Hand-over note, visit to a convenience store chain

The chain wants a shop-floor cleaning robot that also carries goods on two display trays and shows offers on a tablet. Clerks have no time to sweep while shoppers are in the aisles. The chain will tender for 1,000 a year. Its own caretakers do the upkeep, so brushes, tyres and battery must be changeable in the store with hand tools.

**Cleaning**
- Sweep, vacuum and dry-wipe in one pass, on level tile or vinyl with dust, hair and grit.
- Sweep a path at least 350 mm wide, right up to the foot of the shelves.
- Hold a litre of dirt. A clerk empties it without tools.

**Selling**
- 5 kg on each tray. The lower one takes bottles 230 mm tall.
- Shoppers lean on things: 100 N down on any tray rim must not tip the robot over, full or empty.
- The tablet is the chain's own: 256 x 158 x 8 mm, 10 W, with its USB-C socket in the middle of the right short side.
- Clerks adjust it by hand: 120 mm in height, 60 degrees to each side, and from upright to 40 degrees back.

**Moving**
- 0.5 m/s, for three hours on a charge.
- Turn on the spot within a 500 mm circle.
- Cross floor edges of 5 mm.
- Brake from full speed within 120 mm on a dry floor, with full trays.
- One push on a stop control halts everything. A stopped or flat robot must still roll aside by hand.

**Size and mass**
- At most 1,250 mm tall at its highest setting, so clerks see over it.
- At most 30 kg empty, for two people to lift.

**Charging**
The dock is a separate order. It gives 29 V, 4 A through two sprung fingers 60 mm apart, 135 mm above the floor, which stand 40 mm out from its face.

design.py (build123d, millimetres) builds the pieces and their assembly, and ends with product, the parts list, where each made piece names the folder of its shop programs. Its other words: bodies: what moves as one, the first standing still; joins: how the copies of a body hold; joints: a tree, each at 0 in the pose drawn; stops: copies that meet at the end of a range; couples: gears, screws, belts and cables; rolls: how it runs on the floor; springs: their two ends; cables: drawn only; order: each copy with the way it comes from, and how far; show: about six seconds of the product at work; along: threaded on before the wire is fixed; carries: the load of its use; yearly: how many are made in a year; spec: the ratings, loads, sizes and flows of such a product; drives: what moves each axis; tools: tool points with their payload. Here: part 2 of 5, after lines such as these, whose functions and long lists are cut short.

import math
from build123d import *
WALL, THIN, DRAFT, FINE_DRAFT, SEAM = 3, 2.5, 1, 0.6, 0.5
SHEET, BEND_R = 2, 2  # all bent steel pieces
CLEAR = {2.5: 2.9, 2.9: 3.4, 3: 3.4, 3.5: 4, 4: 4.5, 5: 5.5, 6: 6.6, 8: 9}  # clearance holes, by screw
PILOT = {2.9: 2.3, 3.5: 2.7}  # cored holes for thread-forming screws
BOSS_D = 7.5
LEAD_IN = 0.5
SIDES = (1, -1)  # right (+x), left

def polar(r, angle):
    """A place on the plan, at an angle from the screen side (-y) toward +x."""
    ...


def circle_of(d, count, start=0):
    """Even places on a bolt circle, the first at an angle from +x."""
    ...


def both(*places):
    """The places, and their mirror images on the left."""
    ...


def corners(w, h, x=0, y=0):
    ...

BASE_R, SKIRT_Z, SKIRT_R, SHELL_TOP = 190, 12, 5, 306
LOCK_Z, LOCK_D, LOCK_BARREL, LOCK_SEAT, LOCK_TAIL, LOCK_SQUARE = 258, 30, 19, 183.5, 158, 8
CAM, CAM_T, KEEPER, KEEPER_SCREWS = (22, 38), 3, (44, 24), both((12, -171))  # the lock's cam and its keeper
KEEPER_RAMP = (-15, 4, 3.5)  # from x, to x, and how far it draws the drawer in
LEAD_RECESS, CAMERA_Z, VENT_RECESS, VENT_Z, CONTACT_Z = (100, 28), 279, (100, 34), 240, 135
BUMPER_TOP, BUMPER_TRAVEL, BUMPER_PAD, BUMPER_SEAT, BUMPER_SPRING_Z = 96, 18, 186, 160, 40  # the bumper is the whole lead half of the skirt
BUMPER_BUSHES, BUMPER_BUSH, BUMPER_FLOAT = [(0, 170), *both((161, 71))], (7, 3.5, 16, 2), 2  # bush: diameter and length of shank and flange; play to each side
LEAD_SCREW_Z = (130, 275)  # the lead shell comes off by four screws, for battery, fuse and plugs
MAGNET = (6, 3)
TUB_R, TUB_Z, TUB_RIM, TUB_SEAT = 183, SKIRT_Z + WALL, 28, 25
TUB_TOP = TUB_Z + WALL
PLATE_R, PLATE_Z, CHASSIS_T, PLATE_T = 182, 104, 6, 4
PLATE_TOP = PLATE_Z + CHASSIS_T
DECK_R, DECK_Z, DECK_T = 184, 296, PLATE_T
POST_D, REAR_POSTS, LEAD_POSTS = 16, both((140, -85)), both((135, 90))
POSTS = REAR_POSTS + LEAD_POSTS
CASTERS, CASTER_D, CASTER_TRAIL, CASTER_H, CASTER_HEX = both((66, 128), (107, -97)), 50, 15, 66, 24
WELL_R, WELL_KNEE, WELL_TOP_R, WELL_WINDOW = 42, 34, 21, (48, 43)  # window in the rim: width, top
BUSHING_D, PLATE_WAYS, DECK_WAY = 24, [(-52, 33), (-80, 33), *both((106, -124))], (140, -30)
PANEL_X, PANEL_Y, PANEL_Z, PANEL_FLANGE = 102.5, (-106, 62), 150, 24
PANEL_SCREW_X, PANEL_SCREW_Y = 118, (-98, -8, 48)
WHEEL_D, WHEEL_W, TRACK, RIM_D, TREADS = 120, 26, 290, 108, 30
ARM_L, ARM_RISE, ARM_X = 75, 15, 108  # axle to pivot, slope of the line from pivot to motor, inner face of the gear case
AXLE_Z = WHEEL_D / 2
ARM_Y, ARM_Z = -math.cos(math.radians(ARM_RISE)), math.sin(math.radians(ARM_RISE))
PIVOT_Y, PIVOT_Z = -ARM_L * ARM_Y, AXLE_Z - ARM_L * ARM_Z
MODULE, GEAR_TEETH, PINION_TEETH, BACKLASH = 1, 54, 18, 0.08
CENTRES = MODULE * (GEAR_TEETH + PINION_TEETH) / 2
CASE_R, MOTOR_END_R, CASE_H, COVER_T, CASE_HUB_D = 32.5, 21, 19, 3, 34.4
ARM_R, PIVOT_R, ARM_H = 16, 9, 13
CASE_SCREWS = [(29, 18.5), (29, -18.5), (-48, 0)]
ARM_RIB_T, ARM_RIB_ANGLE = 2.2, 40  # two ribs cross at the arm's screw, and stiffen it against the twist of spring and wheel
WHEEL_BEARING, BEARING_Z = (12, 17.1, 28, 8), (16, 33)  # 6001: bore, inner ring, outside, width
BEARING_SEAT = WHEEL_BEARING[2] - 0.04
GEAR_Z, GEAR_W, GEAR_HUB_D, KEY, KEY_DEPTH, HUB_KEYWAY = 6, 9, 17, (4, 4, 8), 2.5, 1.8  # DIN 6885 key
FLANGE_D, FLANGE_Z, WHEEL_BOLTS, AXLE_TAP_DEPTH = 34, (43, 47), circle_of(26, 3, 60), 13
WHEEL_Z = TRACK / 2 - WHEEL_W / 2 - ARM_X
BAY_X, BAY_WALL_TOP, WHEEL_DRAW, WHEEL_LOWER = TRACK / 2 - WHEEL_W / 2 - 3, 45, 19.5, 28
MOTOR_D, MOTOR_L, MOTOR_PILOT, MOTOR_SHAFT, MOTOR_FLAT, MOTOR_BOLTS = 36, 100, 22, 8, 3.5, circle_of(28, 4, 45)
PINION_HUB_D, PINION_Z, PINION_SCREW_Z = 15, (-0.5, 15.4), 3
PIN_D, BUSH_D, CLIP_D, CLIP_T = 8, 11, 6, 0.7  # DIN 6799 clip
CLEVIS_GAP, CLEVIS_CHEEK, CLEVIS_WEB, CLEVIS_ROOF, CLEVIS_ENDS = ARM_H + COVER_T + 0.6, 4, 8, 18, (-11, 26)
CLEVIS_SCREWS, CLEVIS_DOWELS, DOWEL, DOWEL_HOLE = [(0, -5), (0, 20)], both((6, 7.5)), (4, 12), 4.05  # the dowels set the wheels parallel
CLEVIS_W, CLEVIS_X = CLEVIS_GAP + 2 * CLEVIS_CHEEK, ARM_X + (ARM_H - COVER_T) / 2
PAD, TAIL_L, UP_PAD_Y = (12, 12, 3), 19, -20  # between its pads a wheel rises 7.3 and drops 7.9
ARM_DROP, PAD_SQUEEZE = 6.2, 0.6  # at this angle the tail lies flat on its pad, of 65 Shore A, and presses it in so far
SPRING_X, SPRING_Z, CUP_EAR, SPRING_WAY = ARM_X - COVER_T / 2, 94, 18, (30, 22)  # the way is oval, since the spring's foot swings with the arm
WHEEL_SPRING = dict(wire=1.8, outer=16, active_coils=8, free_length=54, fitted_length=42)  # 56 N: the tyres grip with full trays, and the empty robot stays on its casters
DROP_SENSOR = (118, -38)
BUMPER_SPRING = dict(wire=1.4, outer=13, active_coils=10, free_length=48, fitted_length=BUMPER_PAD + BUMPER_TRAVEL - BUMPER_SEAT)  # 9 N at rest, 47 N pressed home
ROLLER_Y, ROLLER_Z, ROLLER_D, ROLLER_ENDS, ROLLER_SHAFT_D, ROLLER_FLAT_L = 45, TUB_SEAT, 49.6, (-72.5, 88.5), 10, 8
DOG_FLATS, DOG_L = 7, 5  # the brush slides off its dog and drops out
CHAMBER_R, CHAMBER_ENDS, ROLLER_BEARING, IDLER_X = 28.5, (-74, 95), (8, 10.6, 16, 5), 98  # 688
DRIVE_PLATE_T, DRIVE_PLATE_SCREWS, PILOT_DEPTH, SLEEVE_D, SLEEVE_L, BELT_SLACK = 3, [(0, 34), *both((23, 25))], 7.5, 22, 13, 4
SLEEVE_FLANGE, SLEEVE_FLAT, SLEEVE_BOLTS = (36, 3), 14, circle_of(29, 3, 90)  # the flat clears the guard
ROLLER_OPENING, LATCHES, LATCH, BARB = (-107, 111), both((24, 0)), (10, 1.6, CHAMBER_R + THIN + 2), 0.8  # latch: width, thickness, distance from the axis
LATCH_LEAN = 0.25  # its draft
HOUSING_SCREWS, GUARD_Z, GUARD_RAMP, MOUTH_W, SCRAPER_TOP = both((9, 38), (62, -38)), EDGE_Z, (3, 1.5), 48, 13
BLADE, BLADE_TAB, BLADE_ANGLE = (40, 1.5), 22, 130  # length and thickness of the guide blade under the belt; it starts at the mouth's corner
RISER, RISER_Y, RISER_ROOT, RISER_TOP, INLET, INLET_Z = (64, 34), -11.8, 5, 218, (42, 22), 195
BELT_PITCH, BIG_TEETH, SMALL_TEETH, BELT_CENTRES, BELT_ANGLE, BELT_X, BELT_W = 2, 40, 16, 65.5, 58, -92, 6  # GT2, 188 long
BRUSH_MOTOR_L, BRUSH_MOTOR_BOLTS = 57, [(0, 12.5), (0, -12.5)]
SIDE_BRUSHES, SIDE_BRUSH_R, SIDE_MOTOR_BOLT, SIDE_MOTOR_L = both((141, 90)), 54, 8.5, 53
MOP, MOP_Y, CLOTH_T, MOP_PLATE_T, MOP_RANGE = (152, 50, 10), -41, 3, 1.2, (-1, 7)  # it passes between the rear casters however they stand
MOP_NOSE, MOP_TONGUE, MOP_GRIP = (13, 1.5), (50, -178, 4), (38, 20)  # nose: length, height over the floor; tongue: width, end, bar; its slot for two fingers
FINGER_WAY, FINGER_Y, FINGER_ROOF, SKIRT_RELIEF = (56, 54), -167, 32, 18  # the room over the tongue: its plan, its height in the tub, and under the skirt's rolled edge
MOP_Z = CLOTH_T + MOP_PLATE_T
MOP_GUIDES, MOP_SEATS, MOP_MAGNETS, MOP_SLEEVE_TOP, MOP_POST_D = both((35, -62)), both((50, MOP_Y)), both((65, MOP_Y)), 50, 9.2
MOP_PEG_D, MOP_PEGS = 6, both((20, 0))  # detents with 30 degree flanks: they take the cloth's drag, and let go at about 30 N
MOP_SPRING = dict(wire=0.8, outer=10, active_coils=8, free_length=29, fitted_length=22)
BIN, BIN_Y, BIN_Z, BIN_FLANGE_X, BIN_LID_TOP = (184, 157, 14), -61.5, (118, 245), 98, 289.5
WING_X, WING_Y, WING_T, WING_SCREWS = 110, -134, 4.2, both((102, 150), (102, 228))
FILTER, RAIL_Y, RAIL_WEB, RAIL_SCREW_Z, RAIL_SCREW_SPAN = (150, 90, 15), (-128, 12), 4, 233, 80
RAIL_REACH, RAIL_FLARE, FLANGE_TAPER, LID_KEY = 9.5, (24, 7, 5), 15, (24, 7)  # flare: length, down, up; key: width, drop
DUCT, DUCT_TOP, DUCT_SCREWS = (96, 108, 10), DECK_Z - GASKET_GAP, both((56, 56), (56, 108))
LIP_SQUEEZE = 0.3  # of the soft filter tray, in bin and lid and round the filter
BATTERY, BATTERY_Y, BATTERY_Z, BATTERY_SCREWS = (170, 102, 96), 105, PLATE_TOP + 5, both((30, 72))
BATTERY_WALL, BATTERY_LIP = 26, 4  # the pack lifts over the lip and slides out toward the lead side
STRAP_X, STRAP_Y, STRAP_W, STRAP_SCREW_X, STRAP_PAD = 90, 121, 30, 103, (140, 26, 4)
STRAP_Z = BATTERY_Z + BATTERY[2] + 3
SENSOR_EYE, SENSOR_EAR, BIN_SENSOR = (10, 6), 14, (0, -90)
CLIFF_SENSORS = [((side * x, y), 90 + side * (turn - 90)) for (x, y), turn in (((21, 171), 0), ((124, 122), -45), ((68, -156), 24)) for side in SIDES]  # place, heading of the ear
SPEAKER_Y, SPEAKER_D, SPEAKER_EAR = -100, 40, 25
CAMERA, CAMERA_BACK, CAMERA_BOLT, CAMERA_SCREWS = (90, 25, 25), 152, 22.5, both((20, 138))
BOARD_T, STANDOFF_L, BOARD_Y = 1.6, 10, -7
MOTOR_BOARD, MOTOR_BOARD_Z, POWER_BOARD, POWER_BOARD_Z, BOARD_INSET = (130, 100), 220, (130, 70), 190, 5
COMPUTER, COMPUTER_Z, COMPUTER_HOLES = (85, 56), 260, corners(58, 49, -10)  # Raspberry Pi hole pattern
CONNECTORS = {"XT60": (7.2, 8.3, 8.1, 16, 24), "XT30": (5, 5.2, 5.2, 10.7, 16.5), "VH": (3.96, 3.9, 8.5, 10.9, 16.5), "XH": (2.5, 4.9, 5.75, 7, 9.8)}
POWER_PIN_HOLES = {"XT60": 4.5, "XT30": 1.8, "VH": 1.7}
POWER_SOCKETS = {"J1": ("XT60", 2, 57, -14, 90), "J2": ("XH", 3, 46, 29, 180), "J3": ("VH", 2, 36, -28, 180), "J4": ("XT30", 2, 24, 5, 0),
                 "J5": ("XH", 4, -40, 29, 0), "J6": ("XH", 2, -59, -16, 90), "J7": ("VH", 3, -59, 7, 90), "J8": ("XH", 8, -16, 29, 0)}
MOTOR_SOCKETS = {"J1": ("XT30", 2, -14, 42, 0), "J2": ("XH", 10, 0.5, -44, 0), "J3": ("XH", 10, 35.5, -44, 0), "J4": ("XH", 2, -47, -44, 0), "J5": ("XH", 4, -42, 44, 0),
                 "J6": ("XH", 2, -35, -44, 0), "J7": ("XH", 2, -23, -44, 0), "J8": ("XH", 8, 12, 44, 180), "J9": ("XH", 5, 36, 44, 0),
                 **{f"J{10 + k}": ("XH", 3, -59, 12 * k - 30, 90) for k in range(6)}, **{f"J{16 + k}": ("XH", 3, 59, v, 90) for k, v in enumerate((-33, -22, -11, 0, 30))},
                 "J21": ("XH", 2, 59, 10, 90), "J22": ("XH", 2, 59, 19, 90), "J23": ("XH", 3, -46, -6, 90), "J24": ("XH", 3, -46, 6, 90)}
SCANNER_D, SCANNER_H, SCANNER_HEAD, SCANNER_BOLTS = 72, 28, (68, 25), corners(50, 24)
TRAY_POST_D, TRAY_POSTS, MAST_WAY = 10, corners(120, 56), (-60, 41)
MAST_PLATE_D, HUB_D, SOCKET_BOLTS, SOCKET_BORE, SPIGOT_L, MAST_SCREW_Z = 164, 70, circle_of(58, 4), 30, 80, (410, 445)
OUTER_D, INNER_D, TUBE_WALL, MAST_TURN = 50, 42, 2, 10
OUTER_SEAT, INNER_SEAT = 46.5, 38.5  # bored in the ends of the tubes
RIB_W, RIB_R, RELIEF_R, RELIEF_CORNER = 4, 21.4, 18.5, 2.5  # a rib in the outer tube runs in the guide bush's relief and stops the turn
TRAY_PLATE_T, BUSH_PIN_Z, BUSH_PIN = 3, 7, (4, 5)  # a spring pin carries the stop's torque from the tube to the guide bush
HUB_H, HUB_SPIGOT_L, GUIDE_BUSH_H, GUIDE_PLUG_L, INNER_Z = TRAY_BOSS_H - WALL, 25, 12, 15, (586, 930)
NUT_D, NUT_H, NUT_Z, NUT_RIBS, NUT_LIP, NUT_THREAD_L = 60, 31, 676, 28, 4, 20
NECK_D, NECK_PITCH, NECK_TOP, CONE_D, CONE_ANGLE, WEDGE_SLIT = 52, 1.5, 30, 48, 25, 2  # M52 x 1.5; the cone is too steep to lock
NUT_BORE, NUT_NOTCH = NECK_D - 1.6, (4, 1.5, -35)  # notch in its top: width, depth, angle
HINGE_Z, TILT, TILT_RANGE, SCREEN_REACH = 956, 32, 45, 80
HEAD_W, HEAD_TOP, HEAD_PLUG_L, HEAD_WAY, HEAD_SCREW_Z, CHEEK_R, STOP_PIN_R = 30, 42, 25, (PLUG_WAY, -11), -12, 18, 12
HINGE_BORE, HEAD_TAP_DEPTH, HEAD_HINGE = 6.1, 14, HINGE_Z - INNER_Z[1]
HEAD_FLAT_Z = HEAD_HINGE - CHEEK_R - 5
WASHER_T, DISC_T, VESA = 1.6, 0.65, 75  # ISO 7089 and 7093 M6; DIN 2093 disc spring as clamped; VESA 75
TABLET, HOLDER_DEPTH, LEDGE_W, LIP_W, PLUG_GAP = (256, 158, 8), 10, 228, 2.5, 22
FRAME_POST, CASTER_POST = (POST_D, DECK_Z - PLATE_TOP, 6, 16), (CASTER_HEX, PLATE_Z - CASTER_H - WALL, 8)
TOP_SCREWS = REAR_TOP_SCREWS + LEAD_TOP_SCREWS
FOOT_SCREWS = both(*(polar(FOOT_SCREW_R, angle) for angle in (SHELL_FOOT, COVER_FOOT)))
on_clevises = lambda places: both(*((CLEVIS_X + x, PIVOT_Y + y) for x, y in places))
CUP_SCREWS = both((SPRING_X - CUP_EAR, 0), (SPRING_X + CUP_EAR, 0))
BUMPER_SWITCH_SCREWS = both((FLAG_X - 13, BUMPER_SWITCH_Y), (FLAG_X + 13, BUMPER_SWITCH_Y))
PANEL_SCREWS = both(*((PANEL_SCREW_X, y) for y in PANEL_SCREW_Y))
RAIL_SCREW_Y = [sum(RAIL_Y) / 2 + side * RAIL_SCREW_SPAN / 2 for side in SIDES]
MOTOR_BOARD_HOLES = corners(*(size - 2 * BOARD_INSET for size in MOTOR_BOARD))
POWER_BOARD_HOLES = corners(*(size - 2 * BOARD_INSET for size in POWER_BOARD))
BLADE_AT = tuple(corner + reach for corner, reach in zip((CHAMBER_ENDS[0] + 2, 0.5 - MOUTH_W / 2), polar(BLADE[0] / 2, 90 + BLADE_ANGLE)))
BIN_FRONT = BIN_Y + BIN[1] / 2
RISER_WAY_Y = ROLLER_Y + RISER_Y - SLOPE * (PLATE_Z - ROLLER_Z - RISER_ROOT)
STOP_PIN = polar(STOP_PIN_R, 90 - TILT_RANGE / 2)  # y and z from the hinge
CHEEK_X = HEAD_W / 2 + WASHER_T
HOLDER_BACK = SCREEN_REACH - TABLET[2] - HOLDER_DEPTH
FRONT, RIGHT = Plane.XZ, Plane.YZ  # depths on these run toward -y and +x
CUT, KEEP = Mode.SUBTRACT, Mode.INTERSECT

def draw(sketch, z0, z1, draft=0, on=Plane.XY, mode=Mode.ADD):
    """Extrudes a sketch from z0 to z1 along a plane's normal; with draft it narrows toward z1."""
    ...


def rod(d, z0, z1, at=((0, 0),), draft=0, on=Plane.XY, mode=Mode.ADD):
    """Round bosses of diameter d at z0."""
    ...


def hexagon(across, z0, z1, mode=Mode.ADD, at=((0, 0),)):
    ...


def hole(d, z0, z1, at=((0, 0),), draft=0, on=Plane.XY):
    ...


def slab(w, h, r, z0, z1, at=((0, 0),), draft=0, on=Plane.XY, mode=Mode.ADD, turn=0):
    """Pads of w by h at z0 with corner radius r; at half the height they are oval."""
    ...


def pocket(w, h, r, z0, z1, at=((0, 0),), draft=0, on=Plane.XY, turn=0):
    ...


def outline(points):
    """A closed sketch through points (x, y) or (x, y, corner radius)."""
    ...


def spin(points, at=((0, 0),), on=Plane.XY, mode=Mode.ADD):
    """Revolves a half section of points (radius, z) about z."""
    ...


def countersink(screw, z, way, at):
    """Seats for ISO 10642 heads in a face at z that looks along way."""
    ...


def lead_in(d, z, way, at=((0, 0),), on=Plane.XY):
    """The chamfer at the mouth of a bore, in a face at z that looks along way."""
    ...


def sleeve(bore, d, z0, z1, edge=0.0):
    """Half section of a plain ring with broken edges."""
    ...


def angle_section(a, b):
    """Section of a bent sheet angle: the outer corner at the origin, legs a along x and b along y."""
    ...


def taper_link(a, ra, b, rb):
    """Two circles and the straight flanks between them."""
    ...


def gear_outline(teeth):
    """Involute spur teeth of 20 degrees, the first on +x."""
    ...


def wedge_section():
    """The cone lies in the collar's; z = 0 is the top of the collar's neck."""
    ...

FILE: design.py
def make_wedge_ring():
    with BuildPart() as ring:
        spin(wedge_section())
        pocket(INNER_D / 2, WEDGE_SLIT, 0, -NUT_H, NUT_H, [(INNER_D / 2, 0)])
    return ring.part


def make_collet_nut(threaded=True):
    with BuildPart() as nut:
        spin([(0, 0), (NUT_D / 2, 0), (NUT_D / 2 - 0.3, NUT_H - 1), (NUT_D / 2 - 1.3, NUT_H), (0, NUT_H)])
        hole(3.8, NUT_H, 0, circle_of(NUT_D + 1.2, NUT_RIBS), FINE_DRAFT)
        hole(NUT_BORE - 0.2, 0, NUT_H - NUT_LIP, draft=FINE_DRAFT)
        hole(INNER_D + 1, NUT_H, NUT_H - NUT_LIP, draft=DRAFT)
        pocket(NUT_NOTCH[0], 10, 0, NUT_H, NUT_H - NUT_NOTCH[1], [polar(INNER_D / 2, NUT_NOTCH[2])], DRAFT, turn=NUT_NOTCH[2])
        if threaded:
            hole(NUT_BORE, 0, NUT_THREAD_L + 3)
            hole(NECK_D, 0, NUT_THREAD_L)
    return nut.part


def guide_bush_section():
    bore, rim, plug, c = SOCKET_BORE / 2 + 1, OUTER_D / 2 - TUBE_WALL - 0.3, (INNER_SEAT + 0.09) / 2, LEAD_IN
    return [(bore, -GUIDE_BUSH_H), (rim - c, -GUIDE_BUSH_H), (rim, c - GUIDE_BUSH_H), (rim, 0), (plug, 0), (plug, GUIDE_PLUG_L - 1), (plug - c, GUIDE_PLUG_L), (bore, GUIDE_PLUG_L)]


def make_guide_bush():
    with BuildSketch() as relief:
        with Locations((0, -RIB_W / 2)):
            Rectangle(2 * OUTER_D, OUTER_D, align=(Align.CENTER, Align.MIN))
        Circle(RELIEF_R, mode=CUT)
        fillet(relief.vertices().sort_by_distance((0, 0, 0))[:2], RELIEF_CORNER)
    with BuildPart() as bush:
        spin(guide_bush_section())
        draw(relief.sketch, -GUIDE_BUSH_H, LEAD_IN, mode=CUT)
        hole(BUSH_PIN[0], 0, -INNER_D, [(0, BUSH_PIN_Z)], on=FRONT)
    return bush.part


def head_section():
    rim, plug = INNER_D / 2, (INNER_SEAT - 0.1) / 2
    return [(0, -HEAD_PLUG_L), (plug - 1, -HEAD_PLUG_L), (plug, 1 - HEAD_PLUG_L), (plug, 0), (rim, 0), (rim, HEAD_TOP - 2), (rim - 2, HEAD_TOP), (0, HEAD_TOP)]


def make_mast_head():  # behind the screen
    with BuildPart() as head:
        spin(head_section())
        pocket(10, INNER_D, 0, HEAD_FLAT_Z, HEAD_TOP, both((HEAD_W / 2 + 5, 0)))
        hole(HINGE_BORE, -HEAD_W, HEAD_W, [(0, HEAD_HINGE)], on=RIGHT)
        hole(4, -HEAD_W, HEAD_W, [(STOP_PIN[0], HEAD_HINGE + STOP_PIN[1])], on=RIGHT)
        hole(HEAD_WAY[0], -HEAD_PLUG_L, HEAD_TOP, [(0, HEAD_WAY[1])])
        blind_holes(4, -INNER_D / 2, HEAD_TAP_DEPTH - INNER_D / 2, [(0, HEAD_SCREW_Z)], FRONT)
    return head.part


def make_screen_bracket():  # about the hinge, z toward the screen
    reach = VESA / 2 + 8
    with BuildSketch() as slot:
        SlotArc(CenterArc((0, 0), STOP_PIN_R, -90 - TILT_RANGE / 2, TILT_RANGE, mode=Mode.PRIVATE), 4.2)
    with BuildPart() as bracket:
        draw(Pos(CHEEK_X, HOLDER_BACK) * angle_section(reach - CHEEK_X, -HOLDER_BACK), -CHEEK_R, CHEEK_R, on=FRONT)
        rod(2 * CHEEK_R, CHEEK_X, CHEEK_X + SHEET, on=RIGHT)
        slab(16, 2 * reach, 5, HOLDER_BACK - SHEET, HOLDER_BACK, [(VESA / 2, 0)])
        hole(6.2, CHEEK_X, CHEEK_X + SHEET, on=RIGHT)
        draw(slot.sketch, CHEEK_X, CHEEK_X + SHEET, on=RIGHT, mode=CUT)
        hole(CLEAR[3.5], HOLDER_BACK - SHEET, HOLDER_BACK, [(VESA / 2, side * VESA / 2) for side in SIDES])
    return bracket.part


def holder_lips():
    """Length and places of the four lips that lap over the tablet's sides."""
    length = TABLET[1] / 2 - PLUG_GAP / 2 - 7
    return length, corners(TABLET[0] + 0.6 - LIP_W, PLUG_GAP + length)


def holder_windows():
    """The openings under the lips."""
    length, lips = holder_lips()
    with BuildPart() as windows:
        slab(LIP_W + 1, length + 1, 0, -THIN, TABLET[2] + 0.2, lips, DRAFT)
    return windows.part


def make_tablet_holder():  # z = 0 is the tablet's back
    w, h, t = TABLET[0] + 0.6, TABLET[1] + 0.6, TABLET[2] + 0.2
    length, lips = holder_lips()
    with BuildPart() as holder:
        slab(w + 2 * WALL, h + WALL, 8, 0, -HOLDER_DEPTH, [(0, -WALL / 2)], DRAFT)
        pocket(w + 1.4, h - 2, 5.5, -HOLDER_DEPTH, -THIN, [(0, -WALL / 2)], DRAFT)
        slab(w + 2 * WALL, h + WALL, 8, 0, t + 2, [(0, -WALL / 2)], DRAFT)
        pocket(w + 0.4, h + 20.4, 5, t + 2, 0, [(0, 10)], DRAFT)
        slab(LIP_W + 0.8, length, 0, t, t + 2, [(x + math.copysign(0.4, x), y) for x, y in lips])
        add(holder_windows(), mode=CUT)
        pocket(6, 10, 0, t + 2, 0, both((LEDGE_W / 2 + 3, -h / 2)), DRAFT)
        pocket(10, 14, 0, t + 2, 0, [(w / 2, 0)], DRAFT)
        rod(BOSS_D, -THIN, -HOLDER_DEPTH, corners(VESA, VESA), DRAFT)
        for side in SIDES:
            slab(w - 30, 1.6, 0, -THIN, 3 - HOLDER_DEPTH, [(0, side * VESA / 2)], DRAFT)
        hole(PILOT[3.5], -HOLDER_DEPTH, 0, corners(VESA, VESA))
    return holder.part


# ---------------------------------------------------------------- frame
def blind_holes(d, z0, z1, at=((0, 0),), on=Plane.XY):
    """Tapped holes from z0 to z1 that end in the drill's point."""
    spin([(0, z0), (d / 2, z0), (d / 2, z1), (0, z1 + math.copysign(0.15 * d, z1 - z0))], at, on, CUT)


def post_section(d, length):
    r = d / 2
    return [(0, 0), (r - LEAD_IN, 0), (r, LEAD_IN), (r, length - LEAD_IN), (r - LEAD_IN, length), (0, length)]


def threaded_post(d, length, thread, depth):
    with BuildPart() as post:
        spin(post_section(d, length))
        blind_holes(thread, 0, depth + 2)
        blind_holes(thread, length, length - depth - 2)
    return post.part


def make_frame_post():
    return threaded_post(*FRAME_POST)


def make_lead_post():
    """Square bar: the lead shell is screwed to its face."""
    _, length, thread, depth = FRAME_POST
    with BuildPart() as post:
        slab(POST_D, POST_D, 0, 0, length)
        blind_holes(thread, 0, depth + 2)
        blind_holes(thread, length, length - depth - 2)
        hole(4, -POST_D, POST_D, [(0, z - PLATE_TOP) for z in LEAD_SCREW_Z], on=FRONT)
    return post.part


def make_caster_post():
    """Hexagon bar: it is the caster's nut, and a socket tightens it from above."""
    across, length, thread = CASTER_POST
    with BuildPart() as post:
        hexagon(across, 0, length)
        hole(thread, 0, length)
    return post.part


def sensor_ear(place, heading):
    return tuple(p + q for p, q in zip(place, polar(SENSOR_EAR, 90 + heading)))


def on_roller(places):
    return [(x, y + ROLLER_Y) for x, y in places]


def side_motor_bolts():
    return [(x + side * SIDE_MOTOR_BOLT, y) for x, y in SIDE_BRUSHES for side in SIDES]


def rim_windows():
    """The openings in the tub's rim: one where each caster swings out to the skirt, and the room for the fingers over the mop's tongue."""
    with BuildPart() as windows:
        for x, y in CASTERS:
            angle = math.degrees(math.atan2(x, -y))
            slab(WELL_WINDOW[0], 32, 0, TUB_Z, WELL_WINDOW[1], [polar(TUB_R, angle)], DRAFT, turn=angle)
        slab(*FINGER_WAY, 8, TUB_Z, FINGER_ROOF, [(0, FINGER_Y)], DRAFT)
    return windows.part


def wheel_bays(x):
    """The middles of two cut-outs of width BASE_R that begin at x and run out through the rim."""
    return both((x + BASE_R / 2, 0))


def make_tub():
    eye_w, eye_h = SENSOR_EYE
    ears, roof, seat = [sensor_ear(*s) for s in CLIFF_SENSORS], CASTER_H + WALL, BUMPER_SPRING["outer"] / 2
    speaker_ears, spring_top = both((SPEAKER_EAR, SPEAKER_Y)), MOP_Z + THIN + MOP_SPRING["fitted_length"]
    with BuildPart() as bay_walls:
        slab(BASE_R, WHEEL_D + 9, 12, TUB_TOP, BAY_WALL_TOP, wheel_bays(BAY_X - 2), DRAFT)
        pocket(2 * BAY_X + 22, 2 * WHEEL_D, 0, BAY_WALL_TOP, TUB_TOP, draft=DRAFT)
    with BuildPart() as tub:
        spin([(0, TUB_Z), (BASE_R, TUB_Z), (BASE_R, TUB_RIM), (TUB_R - THIN, TUB_RIM), (TUB_R - THIN - 0.2, TUB_TOP), (0, TUB_TOP)])
        add(bay_walls.part)
        spin([(0, TUB_TOP), (WELL_R + THIN, TUB_TOP), (WELL_R + THIN - 0.3, WELL_KNEE + 1), (WELL_TOP_R - 1, roof), (0, roof)], CASTERS)
        slab(*(size + 2 * THIN for size in FINGER_WAY), 8 + THIN, TUB_TOP, FINGER_ROOF + THIN, [(0, FINGER_Y)], DRAFT)
        rod(2 * TUB_R, TUB_Z, roof + 1, draft=DRAFT, mode=KEEP)
        rod(MOP_POST_D + 6, TUB_TOP, MOP_SLEEVE_TOP, MOP_GUIDES, DRAFT)
        rod(MOP_SPRING["outer"] + 7, TUB_TOP, spring_top + THIN, MOP_SEATS, DRAFT)
        rod(BOSS_D, TUB_TOP, TUB_SEAT, [*ears, *speaker_ears, *on_roller(HOUSING_SCREWS)], DRAFT)
        rod(BOSS_D, TUB_TOP, TUB_RIM, FOOT_SCREWS + BUMPER_BUSHES, DRAFT)
        for eye, turn in CLIFF_SENSORS:
            slab(eye_w + 5, eye_h + 5, 2, TUB_TOP, TUB_SEAT, [eye], DRAFT, turn=turn)
        spin([(SPEAKER_D / 2 - 2, TUB_TOP), (SPEAKER_D / 2, TUB_TOP), (SPEAKER_D / 2 - 0.2, TUB_SEAT), (SPEAKER_D / 2 - 1.8, TUB_SEAT)], [(0, SPEAKER_Y)])
        for y, length in ((MOP_GUIDES[0][1] - 4, 170), (-8, 190), (94, 90)):
            slab(length, 2, 0, TUB_TOP, TUB_SEAT, [(0, y)], DRAFT)
        slab(2, 86, 0, TUB_TOP, TUB_SEAT, both((116, 63), (123, 63)), DRAFT)  # they stiffen the strips between roller and wheel bays
        slab(2 * seat + 5.5, WALL, 0, TUB_TOP, BUMPER_SPRING_Z + seat + 2, [(0, BUMPER_SEAT + 0.15 - WALL / 2)], FINE_DRAFT)  # the bumper spring's cradle
        slab(THIN, 7, 0, TUB_TOP, BUMPER_SPRING_Z + seat, both((seat + 1.4, BUMPER_SEAT + 1.5)), FINE_DRAFT)
        slab(2, 7, 0, TUB_TOP, BUMPER_SPRING_Z - seat - 0.1, [(0, BUMPER_SEAT + 1.5)], FINE_DRAFT)
        spin([(0, TUB_Z), (WELL_R, TUB_Z), (WELL_R - 0.35, WELL_KNEE), (WELL_TOP_R, CASTER_H - WALL), (0, CASTER_H - WALL)], CASTERS, mode=CUT)
        hexagon(CASTER_HEX + 0.3, CASTER_H - WALL, CASTER_H, CUT, CASTERS)  # it holds the caster's head while the post is tightened
        hole(CLEAR[8], CASTER_H, roof, CASTERS)
        add(rim_windows(), mode=CUT)
        pocket(BASE_R, WHEEL_D + 5, 10, BAY_WALL_TOP + 1, TUB_Z, wheel_bays(BAY_X), DRAFT)
        pocket(ROLLER_OPENING[1] - ROLLER_OPENING[0], 2 * CHAMBER_R + 7, 3, TUB_TOP, TUB_Z, [(sum(ROLLER_OPENING) / 2, ROLLER_Y)], DRAFT)
        pocket(LATCH[0] + 2, 2 * (LATCH[2] + WALL), 1, TUB_TOP, TUB_Z, on_roller(LATCHES), DRAFT)
        hole(MOP_POST_D + 0.4, TUB_Z, MOP_SLEEVE_TOP, MOP_GUIDES, FINE_DRAFT)
        hole(MOP_SPRING["outer"] + 1.6, TUB_Z, spring_top, MOP_SEATS, DRAFT)
        for eye, turn in CLIFF_SENSORS:
            pocket(eye_w + 0.4, eye_h + 0.4, 0, TUB_Z, TUB_SEAT, [eye], DRAFT, turn=turn)
        for length, rows in ((30, (-1, 0, 1)), (18, (-2, 2))):
            pocket(length, 4, 2, TUB_Z, TUB_TOP, [(0, SPEAKER_Y + 6.5 * k) for k in rows])
        hole(PILOT[2.9], TUB_Z, TUB_RIM, [*ears, *speaker_ears, *on_roller(HOUSING_SCREWS)])
        hole(PILOT[3.5], TUB_Z, TUB_RIM, FOOT_SCREWS + BUMPER_BUSHES)
        hole(7.2, TUB_Z, TUB_TOP, SIDE_BRUSHES)
        hole(CLEAR[3], TUB_Z, TUB_TOP, side_motor_bolts())
        countersink(3, TUB_Z, -1, side_motor_bolts())
    return tub.part


def make_chassis_plate():
    drops = both(DROP_SENSOR)
    with BuildPart() as plate:
        rod(2 * PLATE_R, 0, CHASSIS_T)
        pocket(PLATE_R, 20, 0, 0, CHASSIS_T, [(0, -PLATE_R - 2)])
        pocket(BASE_R, 112, 6, 0, CHASSIS_T, wheel_bays(BAY_X + 1))
        pocket(RISER[0], RISER[1], 5, 0, CHASSIS_T, [(0, RISER_WAY_Y)])  # its lead edge props the riser against the inlet gasket
        pocket(*reversed(SENSOR_EYE), 0, 0, CHASSIS_T, drops)
        pocket(*SPRING_WAY, SPRING_WAY[1], 0, CHASSIS_T, both((SPRING_X, 0)), turn=90)
        hole(BUSHING_D, 0, CHASSIS_T, PLATE_WAYS)
        hole(CLEAR[8], 0, CHASSIS_T, CASTERS)
        hole(CLEAR[6], 0, CHASSIS_T, POSTS)
        hole(CLEAR[5], 0, CHASSIS_T, on_clevises(CLEVIS_SCREWS))
        hole(DOWEL_HOLE, 0, CHASSIS_T, on_clevises(CLEVIS_DOWELS))
        hole(4, 0, CHASSIS_T, [*CUP_SCREWS, *BATTERY_SCREWS, *both((STRAP_SCREW_X, STRAP_Y))])
        hole(3, 0, CHASSIS_T, [*BUMPER_SWITCH_SCREWS, *(sensor_ear(place, 90) for place in drops)])
    return plate.part

def make_deck():
    with BuildPart() as deck:
        rod(2 * DECK_R, 0, DECK_T)
        pocket(KEEPER[0], 17, 1, 0, DECK_T, [(0, 3.5 - LOCK_TAIL)])
        pocket(CLEAR[4] + 3, CLEAR[4], CLEAR[4], 0, DECK_T, KEEPER_SCREWS, turn=90)  # slots set the gaskets' squeeze
        pocket(*SENSOR_EYE, 0, 0, DECK_T, [BIN_SENSOR])
        hole(BUSHING_D, 0, DECK_T, both(DECK_WAY))
        hole(CLEAR[6], 0, DECK_T, POSTS)
        hole(CLEAR[5], 0, DECK_T, TRAY_POSTS)
        hole(CLEAR[3], 0, DECK_T, SCANNER_BOLTS)
        hole(4, 0, DECK_T, [*TOP_SCREWS, *PANEL_SCREWS, *DUCT_SCREWS, *CAMERA_SCREWS])
        hole(3, 0, DECK_T, [sensor_ear(BIN_SENSOR, 0)])
    return deck.part


def make_keeper():
    """It lies under the deck. The cam climbs its ramp."""
    (w, depth), (start, end, draw_in), edge = KEEPER, KEEPER_RAMP, -LOCK_TAIL
    with BuildPart() as keeper:
        draw(outline([(w / 2, edge, 2), (end, edge), (start, edge - draw_in), (-w / 2, edge - draw_in, 2), (-w / 2, edge - depth, 2), (w / 2, edge - depth, 2)]), 0, PLATE_T)
        hole(4, 0, PLATE_T, KEEPER_SCREWS)
    return keeper.part


def panel(standoffs):
    """A board panel on the right; standoffs are places (y, z)."""
    with BuildPart() as part:
        draw(Pos(PANEL_X, DECK_Z) * angle_section(PANEL_FLANGE, PANEL_Z - DECK_Z), -PANEL_Y[0], -PANEL_Y[1], on=FRONT)
        fillet(part.edges().filter_by(Axis.X).group_by(Axis.Z)[0], 6)
        hole(4.2, PANEL_X, PANEL_X + SHEET, standoffs, on=RIGHT)
        hole(CLEAR[2.9], PANEL_X, PANEL_X + SHEET, [(y, RAIL_SCREW_Z) for y in RAIL_SCREW_Y], on=RIGHT)
        hole(CLEAR[4], DECK_Z - SHEET, DECK_Z, [(PANEL_SCREW_X, y) for y in PANEL_SCREW_Y])
    return part.part


def on_panel(holes, z):
    return [(BOARD_Y + x, z + y) for x, y in holes]


def make_right_panel():
    return panel(on_panel(POWER_BOARD_HOLES, POWER_BOARD_Z) + on_panel(COMPUTER_HOLES, COMPUTER_Z))


def make_left_panel():
    with BuildPart() as part:
        add(panel(on_panel(MOTOR_BOARD_HOLES, MOTOR_BOARD_Z)))
        mirror(about=Plane.YZ, mode=Mode.REPLACE)
    return part.part


def bare_board(size, holes, sockets):
    with BuildPart() as board:
        slab(*size, 3, 0, BOARD_T)
        hole(3.2, 0, BOARD_T, holes)
        for series, pins, x, y, turn in sockets.values():
            if series in POWER_PIN_HOLES:
                row = [polar(CONNECTORS[series][0] * (k - (pins - 1) / 2), 90 + turn) for k in range(pins)]
                hole(POWER_PIN_HOLES[series], 0, BOARD_T, [(x + dx, y + dy) for dx, dy in row])
    return board.part


def make_motor_board():
    return bare_board(MOTOR_BOARD, MOTOR_BOARD_HOLES, MOTOR_SOCKETS)


def make_power_board():
    return bare_board(POWER_BOARD, POWER_BOARD_HOLES, POWER_SOCKETS)


def battery_tray_block():
    with BuildPart() as block:
        slab(BATTERY[0] + 2 * THIN + 2, BATTERY[1] + 2 * THIN + 2, 8, BATTERY_WALL, 0, draft=DRAFT)
    return block.part


def make_battery_tray():
    w, h = BATTERY[0] + 1, BATTERY[1] + 1
    local = lambda places: [(x, y - BATTERY_Y) for x, y in places]
    with BuildPart() as tray:
        add(battery_tray_block())
        pocket(w + 1, h + 1, 5.5, BATTERY_WALL, THIN, draft=DRAFT)
        pocket(2 * w, 30, 0, BATTERY_WALL, BATTERY_Z - PLATE_TOP + BATTERY_LIP, [(0, h / 2 + 5)], DRAFT)
        slab(w - 12, 2, 0, THIN, BATTERY_Z - PLATE_TOP, [(0, y) for y in (-43, -20, 4, 44)], DRAFT)
        hole(CLEAR[4], 0, THIN, local(BATTERY_SCREWS))
        hole(16, 0, THIN, local(CASTERS[::2]))
    return tray.part


def make_battery_strap():
    x, top, foot, inner, outer = STRAP_X, STRAP_Z - PLATE_TOP, STRAP_SCREW_X + 8, BEND_R, BEND_R + SHEET
    half = [(x, top, inner), (x, 0, outer), (foot, 0), (foot, SHEET), (x + SHEET, SHEET, inner), (x + SHEET, top + SHEET, outer)]
    with BuildPart() as strap:
        draw(outline(half + [(-p[0], *p[1:]) for p in reversed(half)]), -STRAP_W / 2, STRAP_W / 2, on=FRONT)
        hole(CLEAR[4], 0, SHEET, both((STRAP_SCREW_X, 0)))
    return strap.part


def flat_pad(w, h, t, r=2):
    with BuildPart() as pad:
        slab(w, h, r, 0, t)
    return pad.part


def make_strap_pad():
    return flat_pad(*STRAP_PAD)


def make_camera_bracket():
    with BuildPart() as bracket:
        draw(angle_section(-22, -28), -30, 30, on=RIGHT)
        hole(CLEAR[4], -SHEET, 0, [(x, y - CAMERA_BACK) for x, y in CAMERA_SCREWS])
        hole(CLEAR[3], 0, SHEET, both((CAMERA_BOLT, CAMERA_Z - DECK_Z)), on=FRONT)
    return bracket.part


def contact_section():
    return [(0, -14), (2, -14), (2.5, -13.5), (2.5, -2), (1.9, -2), (1.9, 0), (8, 0), (8, 5), (7, 6), (0, 6)]


def make_charge_contact():
    with BuildPart() as contact:
        spin(contact_section())
    return contact.part


# ---------------------------------------------------------------- wheel module (z outward along the axle, x toward the motor)
def make_gear_case(machined=True):
    seat, width = BEARING_SEAT, WHEEL_BEARING[3]
    floor, end, pivot = CASE_H - WALL, BEARING_Z[1] + width, (-ARM_L, 0)
    with BuildPart() as room:
        draw(taper_link((0, 0), ARM_R - WALL, pivot, PIVOT_R - WALL), 0, ARM_H - WALL, DRAFT)
        for side in SIDES:
            slab(ARM_L, ARM_RIB_T, 0, ARM_H - WALL, 0, CASE_SCREWS[2:], FINE_DRAFT, mode=CUT, turn=side * ARM_RIB_ANGLE)
        hole(2 * CASE_R, floor, 0, draft=FINE_DRAFT)
        hole(2 * PIVOT_R + 0.2, floor, 0, [pivot], FINE_DRAFT)
        draw(taper_link((0, 0), CASE_R - WALL, (CENTRES, 0), MOTOR_END_R - WALL), 0, floor, DRAFT)
        hole(9, floor, 0, CASE_SCREWS, FINE_DRAFT)
    with BuildPart() as case:
        draw(taper_link((0, 0), CASE_R, (CENTRES, 0), MOTOR_END_R), 0, CASE_H, DRAFT)
        draw(taper_link((0, 0), ARM_R, pivot, PIVOT_R), 0, ARM_H, DRAFT)
        rod(CASE_HUB_D, CASE_H, end, draft=FINE_DRAFT)
        add(room.part, mode=CUT)
        hole(seat - 2.4, floor, end, draft=FINE_DRAFT)
        for mouth, shoulder in ((floor, BEARING_Z[0] + width), (end, BEARING_Z[1])):
            hole(seat - 0.5, mouth, shoulder, draft=DRAFT)
            if machined:
                hole(seat, mouth, shoulder)
        lead_in(seat, floor, -1)
        lead_in(seat, end, 1)
        hole(BUSH_D - 0.6, 0, ARM_H, [pivot], FINE_DRAFT)
        if machined:
            hole(BUSH_D, 0, ARM_H, [pivot])
            lead_in(BUSH_D, ARM_H, 1, [pivot])
        hole(CLEAR[3] + 0.2, 0, CASE_H, CASE_SCREWS, FINE_DRAFT)
        hole(6.1, CASE_H, ARM_H, CASE_SCREWS[:2], FINE_DRAFT)
    return case.part


def on_arm(places):
    """Places along and across the arm, as (y, z) from the axle."""
    return [(u * ARM_Y - v * ARM_Z, u * ARM_Z + v * ARM_Y) for u, v in places]


def make_gear_cover():
    (pivot, motor), seat, spring = on_arm([(-ARM_L, 0), (CENTRES, 0)]), SPRING_Z - AXLE_Z, WHEEL_SPRING["outer"]
    heel, toe, sole = TAIL_L - PAD[1] / 2 - 1, TAIL_L + PAD[1] / 2 + 1, CLEVIS_ROOF - PAD[2] + PAD_SQUEEZE
    tail = outline([(0, 1 - PIVOT_R), (toe, sole / 2, 4), (toe, sole, 1), (heel, sole, 3), (0, PIVOT_R - 1)])
    with BuildPart() as cover:
        draw(taper_link((0, 0), CASE_R, motor, MOTOR_END_R), 0, COVER_T)
        draw(taper_link((0, 0), ARM_R, pivot, PIVOT_R), 0, COVER_T)
        draw(Pos(*pivot) * Rot(0, 0, -ARM_DROP) * tail, 0, COVER_T)
        slab(spring + 2, 10, 0, 0, COVER_T, [(0, seat - 5)])
        slab(spring - 5, 16, 3, 0, COVER_T, [(0, seat)])
        hole(BUSH_D + 0.2, 0, COVER_T, [pivot])
        hole(MOTOR_PILOT + 0.1, 0, COVER_T, [motor])
        hole(CLEAR[3], 0, COVER_T, on_arm([(CENTRES + x, y) for x, y in MOTOR_BOLTS]))
        hole(3, 0, COVER_T, on_arm(CASE_SCREWS))
    return cover.part


def axle_section():
    r, start, shoulder, (under, top), c = WHEEL_BEARING[0] / 2, GEAR_Z + 0.5, BEARING_Z[1] + WHEEL_BEARING[3], FLANGE_Z, LEAD_IN
    return [(0, start), (r - c, start), (r, start + c), (r, shoulder), (8, shoulder), (8, under), (FLANGE_D / 2, under), (FLANGE_D / 2, top),
            (r, top), (r, top + WALL - c), (r - c, top + WALL), (0, top + WALL)]


def make_axle():
    start = GEAR_Z + 0.5
    with BuildPart() as axle:
        spin(axle_section())
        blind_holes(5, start, start + AXLE_TAP_DEPTH)
        slab(2 * KEY[2] + KEY[0], KEY[0], KEY[0], WHEEL_BEARING[0] / 2 - KEY_DEPTH, WHEEL_BEARING[0], [(0, start)], on=RIGHT, mode=CUT, turn=90)
        hole(4, *FLANGE_Z, WHEEL_BOLTS)
    return axle.part


def spacer_section():
    return sleeve(WHEEL_BEARING[0] + 0.1, 16, 0, BEARING_Z[1] - BEARING_Z[0] - WHEEL_BEARING[3], 0.3)


def make_bearing_spacer():
    with BuildPart() as spacer:
        spin(spacer_section())
    return spacer.part


def make_gear():
    bore = WHEEL_BEARING[0]
    with BuildPart() as gear:
        draw(gear_outline(GEAR_TEETH), GEAR_Z, GEAR_Z + GEAR_W)
        rod(GEAR_HUB_D, GEAR_Z + GEAR_W, BEARING_Z[0])
        hole(bore, GEAR_Z, BEARING_Z[0])
        lead_in(bore, BEARING_Z[0], 1)
        pocket(bore + 2 * HUB_KEYWAY - 4, KEY[0], 0, GEAR_Z, BEARING_Z[0], [(2, 0)])
    return gear.part


def make_pinion():
    with BuildPart() as pinion:
        draw(gear_outline(PINION_TEETH), GEAR_Z, PINION_Z[1])
        rod(PINION_HUB_D, PINION_Z[0], GEAR_Z)
        hole(MOTOR_SHAFT, *PINION_Z)
        lead_in(MOTOR_SHAFT, PINION_Z[0], -1)
        hole(3, 0, PINION_HUB_D, [(0, PINION_SCREW_Z)], on=RIGHT)
    return pinion.part


def make_wheel_hub():
    rim, web, top = RIM_D / 2, FLANGE_Z[1], WHEEL_Z + WHEEL_W
    with BuildPart() as hub:
        spin([(WHEEL_BEARING[0] / 2 + 0.05, web), (19.5, web), (19.7, web - 16), (21.5, web - 16), (21.7, web), (rim - WALL - 0.6, web), (rim - WALL - 0.2, WHEEL_Z),
              (rim, WHEEL_Z), (rim - 0.4, top), (WHEEL_BEARING[0] / 2 + 0.05, top)])
        with BuildSketch(mode=Mode.PRIVATE) as ribs, PolarLocations(rim / 2 + 9.25, 6):
            Rectangle(rim - 22.5, 2)
        draw(ribs.sketch, web, web - 14, FINE_DRAFT)
        hole(CLEAR[4], web, top, WHEEL_BOLTS)
    return hub.part


def make_tyre():
    rim, tread, top = RIM_D / 2, WHEEL_D / 2, WHEEL_Z + WHEEL_W
    with BuildPart() as tyre:
        spin([(rim, WHEEL_Z), (tread, WHEEL_Z), (tread, top, 2), (rim - 0.4, top)])
        hole(4.4, top, WHEEL_Z, circle_of(WHEEL_D, TREADS, 3), FINE_DRAFT)
    return tyre.part


def clevis_section():
    """Outline and hollow of a box with two cheeks."""
    a, b, top = CLEVIS_GAP / 2, CLEVIS_W / 2, PLATE_Z - PIVOT_Z
    whole = lambda half: half + [(-x, z) for x, z in reversed(half)]
    return whole([(a, CLEVIS_ROOF), (a, -PIVOT_R), (b, -PIVOT_R), (b, top)]), whole([(a, CLEVIS_ROOF + CLEVIS_CHEEK), (a, top - CLEVIS_WEB)])


def make_clevis():
    """About its pin, which lies along x."""
    top = PLATE_Z - PIVOT_Z
    with BuildPart() as clevis:
        for section, mode in zip(clevis_section(), (Mode.ADD, CUT)):
            draw(outline(section), -CLEVIS_ENDS[0], -CLEVIS_ENDS[1], on=FRONT, mode=mode)
        hole(PIN_D, -CLEVIS_W, CLEVIS_W, on=RIGHT)
        for side in SIDES:
            lead_in(PIN_D, side * CLEVIS_W / 2, side, on=RIGHT)
        hole(5, top - CLEVIS_WEB, top, CLEVIS_SCREWS)
        hole(DOWEL[0], top - CLEVIS_WEB, top, CLEVIS_DOWELS)
    return clevis.part


def groove(r, z):
    """Section of a clip's groove that begins at z and runs toward -z."""
    return [(r, z - CLIP_T - 0.05), (CLIP_D / 2, z - CLIP_T - 0.05), (CLIP_D / 2, z), (r, z)]


def pivot_pin_section():
    r, end = PIN_D / 2 - 0.02, -CLEVIS_W - 3.5
    return [(0, end), (r - LEAD_IN, end), (r, end + LEAD_IN), *groove(r, -CLEVIS_W - 0.1), (r, 0), (6, 0), (6, 1.5), (5.5, 2), (0, 2)]


def make_pivot_pin():
    with BuildPart() as pin:
        spin(pivot_pin_section())
    return pin.part


def make_spring_cup():
    top, (length, w) = SPRING_Z + WHEEL_SPRING["fitted_length"] - PLATE_TOP, SPRING_WAY
    spigot = WHEEL_SPRING["outer"] - 2 * WHEEL_SPRING["wire"] - 0.5
    with BuildPart() as cup:
        slab(2 * CUP_EAR + 10, length + 8, 9, 0, WALL)
        slab(length + 2 * THIN, w + 2 * THIN, w, WALL, top + WALL, draft=4, turn=90)
        pocket(length, w, w, 0, top, draft=4, turn=90)
        rod(spigot, top, top - 4, draft=4)
        hole(spigot - 2 * THIN, top + WALL, top - 4 + THIN, draft=4)
        hole(CLEAR[4], 0, WALL, both((CUP_EAR, 0)))
    return cup.part


def make_stop_pad():
    return flat_pad(*PAD)


def coil(spring):
    with BuildPart() as tube:
        spin(sleeve(spring["outer"] - 2 * spring["wire"], spring["outer"], 0, spring["fitted_length"]))
    return tube.part


def make_wheel_spring():
    return coil(WHEEL_SPRING)


def make_bumper_spring():
    return coil(BUMPER_SPRING)


def make_mop_spring():
    return coil(MOP_SPRING)


# ---------------------------------------------------------------- roller, wiping unit and air path
def vault(r, start, end, mode=Mode.ADD):
    """A half cylinder over the roller's axis; its end toward +x is drafted."""
    with BuildPart() as roof:
        rod(2 * r, start, end, on=RIGHT)
        slab(2 * (end - start), 3 * r, 0, 0, r + 1, [(start, 0)], DRAFT, mode=KEEP)
    add(roof.part, mode=mode)


def idler_cradle(end):
    _, ring, seat, _ = ROLLER_BEARING
    hole(seat, IDLER_X - 0.05, end, on=RIGHT)
    hole(ring + 2.4, CHAMBER_ENDS[1] - 1, ROLLER_OPENING[1], on=RIGHT)


def make_roller_housing():
    """About the roller's axis, with the riser that feeds the bin. The drive plate closes its left end."""
    w, h, top = *RISER, RISER_TOP - ROLLER_Z
    (start, end), (latch_w, latch_t, latch_y), flange = CHAMBER_ENDS, LATCH, 43
    with BuildPart() as housing:
        for y, z in DRIVE_PLATE_SCREWS:
            slab(20, 6.5, 0, 0, z + 3.5, [(start, y)], FINE_DRAFT)
        pocket(40, 2 * flange, 0, 0, top, [(start - 20, 0)])
        vault(CHAMBER_R + THIN, start, end + THIN + 0.4)
        vault(ROLLER_BEARING[2] / 2 + THIN, end, IDLER_X + ROLLER_BEARING[3])
        slab(70, 2 * flange, 6, 0, THIN)
        slab(140, flange, 6, 0, THIN, [(0, -flange / 2)])
        slab(w, h, 6, RISER_ROOT, top, [(0, RISER_Y)], DRAFT)
        vault(CHAMBER_R, start, end + 0.4, CUT)
        pocket(w - 2 * THIN, h - 2 * THIN, 3.5, RISER_ROOT, top - THIN, [(0, RISER_Y)], DRAFT)
        pocket(*INLET, 4, -RISER_Y, -RISER_Y + h, [(0, INLET_Z - ROLLER_Z)], on=FRONT)
        idler_cradle(ROLLER_OPENING[1])
        pocket(latch_w + 0.6, latch_t + 1.2, 0, 0, THIN, [(x, side * (latch_y + latch_t / 2 - 0.6)) for x, _ in LATCHES for side in SIDES])
        hole(CLEAR[2.9], 0, THIN, HOUSING_SCREWS)
        hole(PILOT[2.9], start, start + PILOT_DEPTH, DRIVE_PLATE_SCREWS, on=RIGHT)
    return housing.part


def latch_section(side):
    """Its barb leans 30 degrees underneath, so the guard pulls off by hand at about 20 N a side."""
    low, inner, outer, (run, rise) = GUARD_Z - ROLLER_Z, LATCH[2], LATCH[2] + LATCH[1], GUARD_RAMP
    return [(side * y, z) for y, z in ((CHAMBER_R, low), (outer - LATCH_LEAN - run, low), (outer - LATCH_LEAN, low + rise), (outer, THIN), (outer + BARB, THIN + BARB * math.tan(math.radians(30))),
                                       (outer - 0.3, THIN + 3.5), (inner, THIN + 3.5), (inner - LATCH_LEAN, low + THIN), (CHAMBER_R, low + THIN))]


def guard_ramps():
    """The wedges that come off both long edges of the guard's sole, so that it rides over what it touches."""
    low, edge, (run, rise) = GUARD_Z - ROLLER_Z, CHAMBER_R + WALL, GUARD_RAMP
    with BuildPart() as wedges:
        for side in SIDES:
            draw(outline([(side * (edge - run), low), (side * edge, low), (side * edge, low + rise)][::side]), *ROLLER_OPENING, on=RIGHT)
    return wedges.part


def make_roller_guard():
    low, (start, end), width = GUARD_Z - ROLLER_Z, CHAMBER_ENDS, ROLLER_BEARING[3]
    floor, lip, length, middle = low + THIN, SCRAPER_TOP - ROLLER_Z, end - start, [((start + end) / 2, 0)]
    with BuildPart() as guard:
        slab(length + 2 * THIN, 2 * (CHAMBER_R + THIN), 2, floor, 0, middle, FINE_DRAFT)
        pocket(length, 2 * CHAMBER_R, 1, 0, floor, middle, FINE_DRAFT)
        pocket(10, 4 * CHAMBER_R, 0, 0, floor, [(start - 4.4, 0)], FINE_DRAFT)
        slab(ROLLER_OPENING[1] - ROLLER_OPENING[0] - 1, 2 * (CHAMBER_R + WALL), 3, low, floor, [(sum(ROLLER_OPENING) / 2, 0)])
        add(guard_ramps(), mode=CUT)
        pocket(BLADE_TAB + 1, BLADE[1], 0, low, floor, [BLADE_AT], turn=BLADE_ANGLE)
        slab(2, 22, 0, floor, 0, [(IDLER_X + width / 2, 0), (IDLER_X + width + 1.2, 0)], FINE_DRAFT)  # the outer rib keeps the brush on its dog
        slab(length - 6, WALL, 0, floor, lip, [(middle[0][0], -MOUTH_W / 2 - 1)], FINE_DRAFT)  # the scraper's seat
        pocket(length - 4, MOUTH_W + 0.12, 1, lip, low, middle, FINE_DRAFT)
        idler_cradle(IDLER_X + width + 0.05)
        for x, _ in LATCHES:
            for side in SIDES:
                draw(outline(latch_section(side)), x - LATCH[0] / 2, x + LATCH[0] / 2, on=RIGHT)
    return guard.part


def make_scraper():
    """Rubber lip behind the roller's mouth; it wipes the floor."""
    return flat_pad(CHAMBER_ENDS[1] - CHAMBER_ENDS[0] - 6, SCRAPER_TOP, 1, 1)


def guide_blade_outline():
    """Corners and their radii, from the floor up; the tab is glued into the guard's sole."""
    half = [(BLADE[0] / 2, 0, 1), (BLADE[0] / 2, GUARD_Z, 1), (BLADE_TAB / 2, GUARD_Z, 0.5), (BLADE_TAB / 2, GUARD_Z + THIN, 1)]
    return half + [(-x, y, r) for x, y, r in reversed(half)]


def make_guide_blade():
    """Rubber lip that leads the left brush's sweepings past the belt drive into the roller's mouth."""
    with BuildPart() as blade:
        draw(outline(guide_blade_outline()), 0, BLADE[1])
    return blade.part


def roller_shaft_section():
    """The journal slides into its bearings and pulley; retaining compound holds the inner rings."""
    r, journal, shoulder, end, tip, c = ROLLER_SHAFT_D / 2, ROLLER_BEARING[0] / 2 - 0.012, CHAMBER_ENDS[0], BELT_X - 12, ROLLER_ENDS[0] + DOG_L, LEAD_IN
    return [(0, end), (journal - c, end), (journal, end + c), (journal, shoulder), (r, shoulder), (r, tip - 1), (r - 1, tip), (0, tip)]


def make_roller_shaft():
    with BuildPart() as shaft:
        spin(roller_shaft_section())
        pocket(2, PIN_D, 0, BELT_X - 12, BELT_X - 12 + ROLLER_FLAT_L, [(MOTOR_FLAT + 1, 0)])
        pocket(2, ROLLER_SHAFT_D, 0, ROLLER_ENDS[0], ROLLER_ENDS[0] + DOG_L, both((DOG_FLATS / 2 + 1, 0)))
    return shaft.part


def on_belt(places):
    """Places along and across the line from the roller to its motor, as (y, z) from the roller's axis."""
    c, s = math.cos(math.radians(BELT_ANGLE)), math.sin(math.radians(BELT_ANGLE))
    return [(u * c - v * s, u * s + v * c) for u, v in places]


def make_drive_plate():
    """It carries the roller's shaft and motor, so the belt is fitted and tensioned on the bench."""
    low, top, slots = GUARD_Z + THIN + 0.2 - ROLLER_Z, DRIVE_PLATE_SCREWS[0][1] + 5, BELT_CENTRES + 1 - BELT_SLACK / 2
    with BuildPart() as plate:
        slab(2 * (CHAMBER_R + THIN), top - low, 2, 0, DRIVE_PLATE_T, [(0, (top + low) / 2)])
        draw(taper_link((0, 0), -low - 1, *on_belt([(BELT_CENTRES, 0)]), 20), 0, DRIVE_PLATE_T)
        hole(SLEEVE_D, 0, DRIVE_PLATE_T)
        hole(3, 0, DRIVE_PLATE_T, SLEEVE_BOLTS)
        hole(CLEAR[2.9], 0, DRIVE_PLATE_T, DRIVE_PLATE_SCREWS)
        pocket(13.2 + BELT_SLACK, 13.2, 13.2, 0, DRIVE_PLATE_T, on_belt([(slots, 0)]), turn=BELT_ANGLE)
        pocket(CLEAR[3] + BELT_SLACK, CLEAR[3], CLEAR[3], 0, DRIVE_PLATE_T, on_belt([(slots, v) for _, v in BRUSH_MOTOR_BOLTS]), turn=BELT_ANGLE)
    return plate.part


def bearing_sleeve_section():
    """z = 0 is the drive plate's inner face. The spigot slips into the plated hole, so nothing closes the seat inside it; the flange takes the belt's pull."""
    seat, width, spigot, c = ROLLER_BEARING[2] / 2 - 0.005, ROLLER_BEARING[3], SLEEVE_D / 2 - 0.03, 0.3
    rim, back = SLEEVE_FLANGE[0] / 2, DRIVE_PLATE_T + SLEEVE_FLANGE[1]
    return [(seat + c, 0), (spigot - c, 0), (spigot, c), (spigot, DRIVE_PLATE_T), (rim, DRIVE_PLATE_T), (rim, back), (SLEEVE_D / 2, back), (SLEEVE_D / 2, SLEEVE_L - c), (SLEEVE_D / 2 - c, SLEEVE_L),
            (seat + c, SLEEVE_L), (seat, SLEEVE_L - c), (seat, SLEEVE_L - width), (seat - 1, SLEEVE_L - width), (seat - 1, width), (seat, width), (seat, c)]


def make_bearing_sleeve():
    with BuildPart() as part:
        spin(bearing_sleeve_section())
        pocket(SLEEVE_FLANGE[0], 10, 0, 0, SLEEVE_L, [(0, -SLEEVE_FLAT - 5)])
        hole(CLEAR[3], 0, SLEEVE_L, SLEEVE_BOLTS)
    return part.part


def make_mop_frame():
    """Its nose rides up on an edge. It is open toward the screen side, where the plate slides in between two guides."""
    (w, h, r), (nose, low) = MOP, MOP_NOSE
    top, rim, post = MOP_Z + THIN, TUB_Z - MOP_RANGE[1], MOP_SLEEVE_TOP - MOP_RANGE[0]
    front, back, half = MOP_Y + h / 2 + 0.3, MOP_Y - h / 2 - 2, w / 2 + 2.3
    with BuildPart() as frame:
        draw(outline([(back, rim), (back, top - 1), (back + 4, MOP_Z), (front, MOP_Z), (front, low), (front + WALL, low), (front + nose, rim - 1), (front + nose, rim)]), -half, half, on=RIGHT)
        slab(2, h - r, 0, low, MOP_Z, both((half - 1, front - (h - r) / 2)))
        slab(2 * half, front + nose - back, r + 2, rim, 0, [(0, (front + nose + back) / 2)], DRAFT, mode=KEEP)
        pocket(w - 4, h, r, rim, top, [(0, MOP_Y + 2)], DRAFT)
        rod(MOP_POST_D, top, post, MOP_GUIDES, FINE_DRAFT)
        rod(MOP_SPRING["outer"] - 2.2, top, top + 5, MOP_SEATS, 3)
        rod(11, top, rim, MOP_MAGNETS, DRAFT)
        spin([(0, MOP_Z), (MOP_PEG_D / 2, MOP_Z), (MOP_PEG_D / 4, CLOTH_T + 0.1), (0, CLOTH_T + 0.1)], [(x, MOP_Y + y) for x, y in MOP_PEGS])
        hole(4.4, MOP_Z, post - 13, MOP_GUIDES, FINE_DRAFT)
        hole(3.6, MOP_Z, top + 3, MOP_SEATS, DRAFT)
        hole(PILOT[3.5], post - 10.5, post, MOP_GUIDES)
        hole(MAGNET[0] + 0.1, MOP_Z, MOP_Z + MAGNET[1], MOP_MAGNETS)
    return frame.part


def make_mop_plate():
    """Two fingers reach in under the skirt, hook its tongue and draw it out between the rear casters while the robot stands; the cloth is washed on it."""
    w, end, bar = MOP_TONGUE
    length = MOP_Y - end
    with BuildPart() as plate:
        slab(*MOP, 0, MOP_PLATE_T)
        slab(length, w, 10, 0, MOP_PLATE_T, [(0, -length / 2)], turn=90)
        pocket(*MOP_GRIP, 6, 0, MOP_PLATE_T, [(0, bar + MOP_GRIP[1] / 2 - length)])
        hole(MOP_PEG_D + 0.2, 0, MOP_PLATE_T, MOP_PEGS)
    return plate.part


def make_mop_cloth():
    return flat_pad(MOP[0], MOP[1], CLOTH_T, MOP[2])


def make_bin(drilled=True):
    (w, h, r), (bottom, top), centre = BIN, BIN_Z, [(0, BIN_Y)]
    flange = [(BIN_FLANGE_X, BIN_FRONT - h + r), (BIN_FLANGE_X, BIN_FRONT - r - FLANGE_TAPER), (w / 2 - 1, BIN_FRONT - r)]
    with BuildPart() as box:
        slab(w, h, r, top, bottom, centre, DRAFT)
        fillet(box.edges().group_by(Axis.Z)[0], 5)
        draw(outline(flange + [(-x, y) for x, y in reversed(flange)]), top - WALL, top)
        slab(LID_KEY[0], 2 * WALL, 0, top - WALL, top, [(0, BIN_FRONT)])  # the key of a lid that is put on the wrong way round stands on this ledge
        slab(2 * WING_X, WING_T, 0, top, bottom + 22, [(0, WING_Y)], FINE_DRAFT)
        with BuildPart(mode=CUT) as room:
            slab(w - 2 * THIN, h - 2 * THIN, r - THIN, top, bottom + THIN, centre, DRAFT)
            fillet(room.edges().group_by(Axis.Z)[0], 5 - THIN)
        pocket(*INLET, 4, -BIN_FRONT - 1, -BIN_FRONT + 8, [(0, INLET_Z)], on=FRONT)
        if drilled:
            hole(CLEAR[3.5], -WING_Y - 4, -WING_Y + 4, WING_SCREWS, on=FRONT)
    return box.part

def make_filter_tray():
    """Soft: its lips seal bin and lid, its pocket the filter. z = 0 lies on the bin's rim."""
    (w, h, r), (fw, fh, depth), inset = BIN, FILTER, 2 * (THIN - LIP_SQUEEZE)
    with BuildPart() as tray:
        slab(w, h, r, 0, THIN)
        for face, tip in ((0, -4), (THIN, THIN + 4)):
            with BuildPart():
                slab(w - inset, h - inset, r - inset / 2, face, tip, draft=DRAFT)
                pocket(w - inset - 3.4, h - inset - 3.4, r - inset / 2 - 1.7, tip, face, draft=DRAFT)
        slab(fw + inset, fh + inset, 5, 0, -depth, draft=DRAFT)
        pocket(fw - 2 * LIP_SQUEEZE, fh - 2 * LIP_SQUEEZE, 2.7, THIN, THIN - depth, draft=DRAFT)
        pocket((fw - 20) / 3, fh - 10, 3, -depth, THIN - depth, [(k * (fw - 5) / 3, 0) for k in (-1, 0, 1)])
    return tray.part
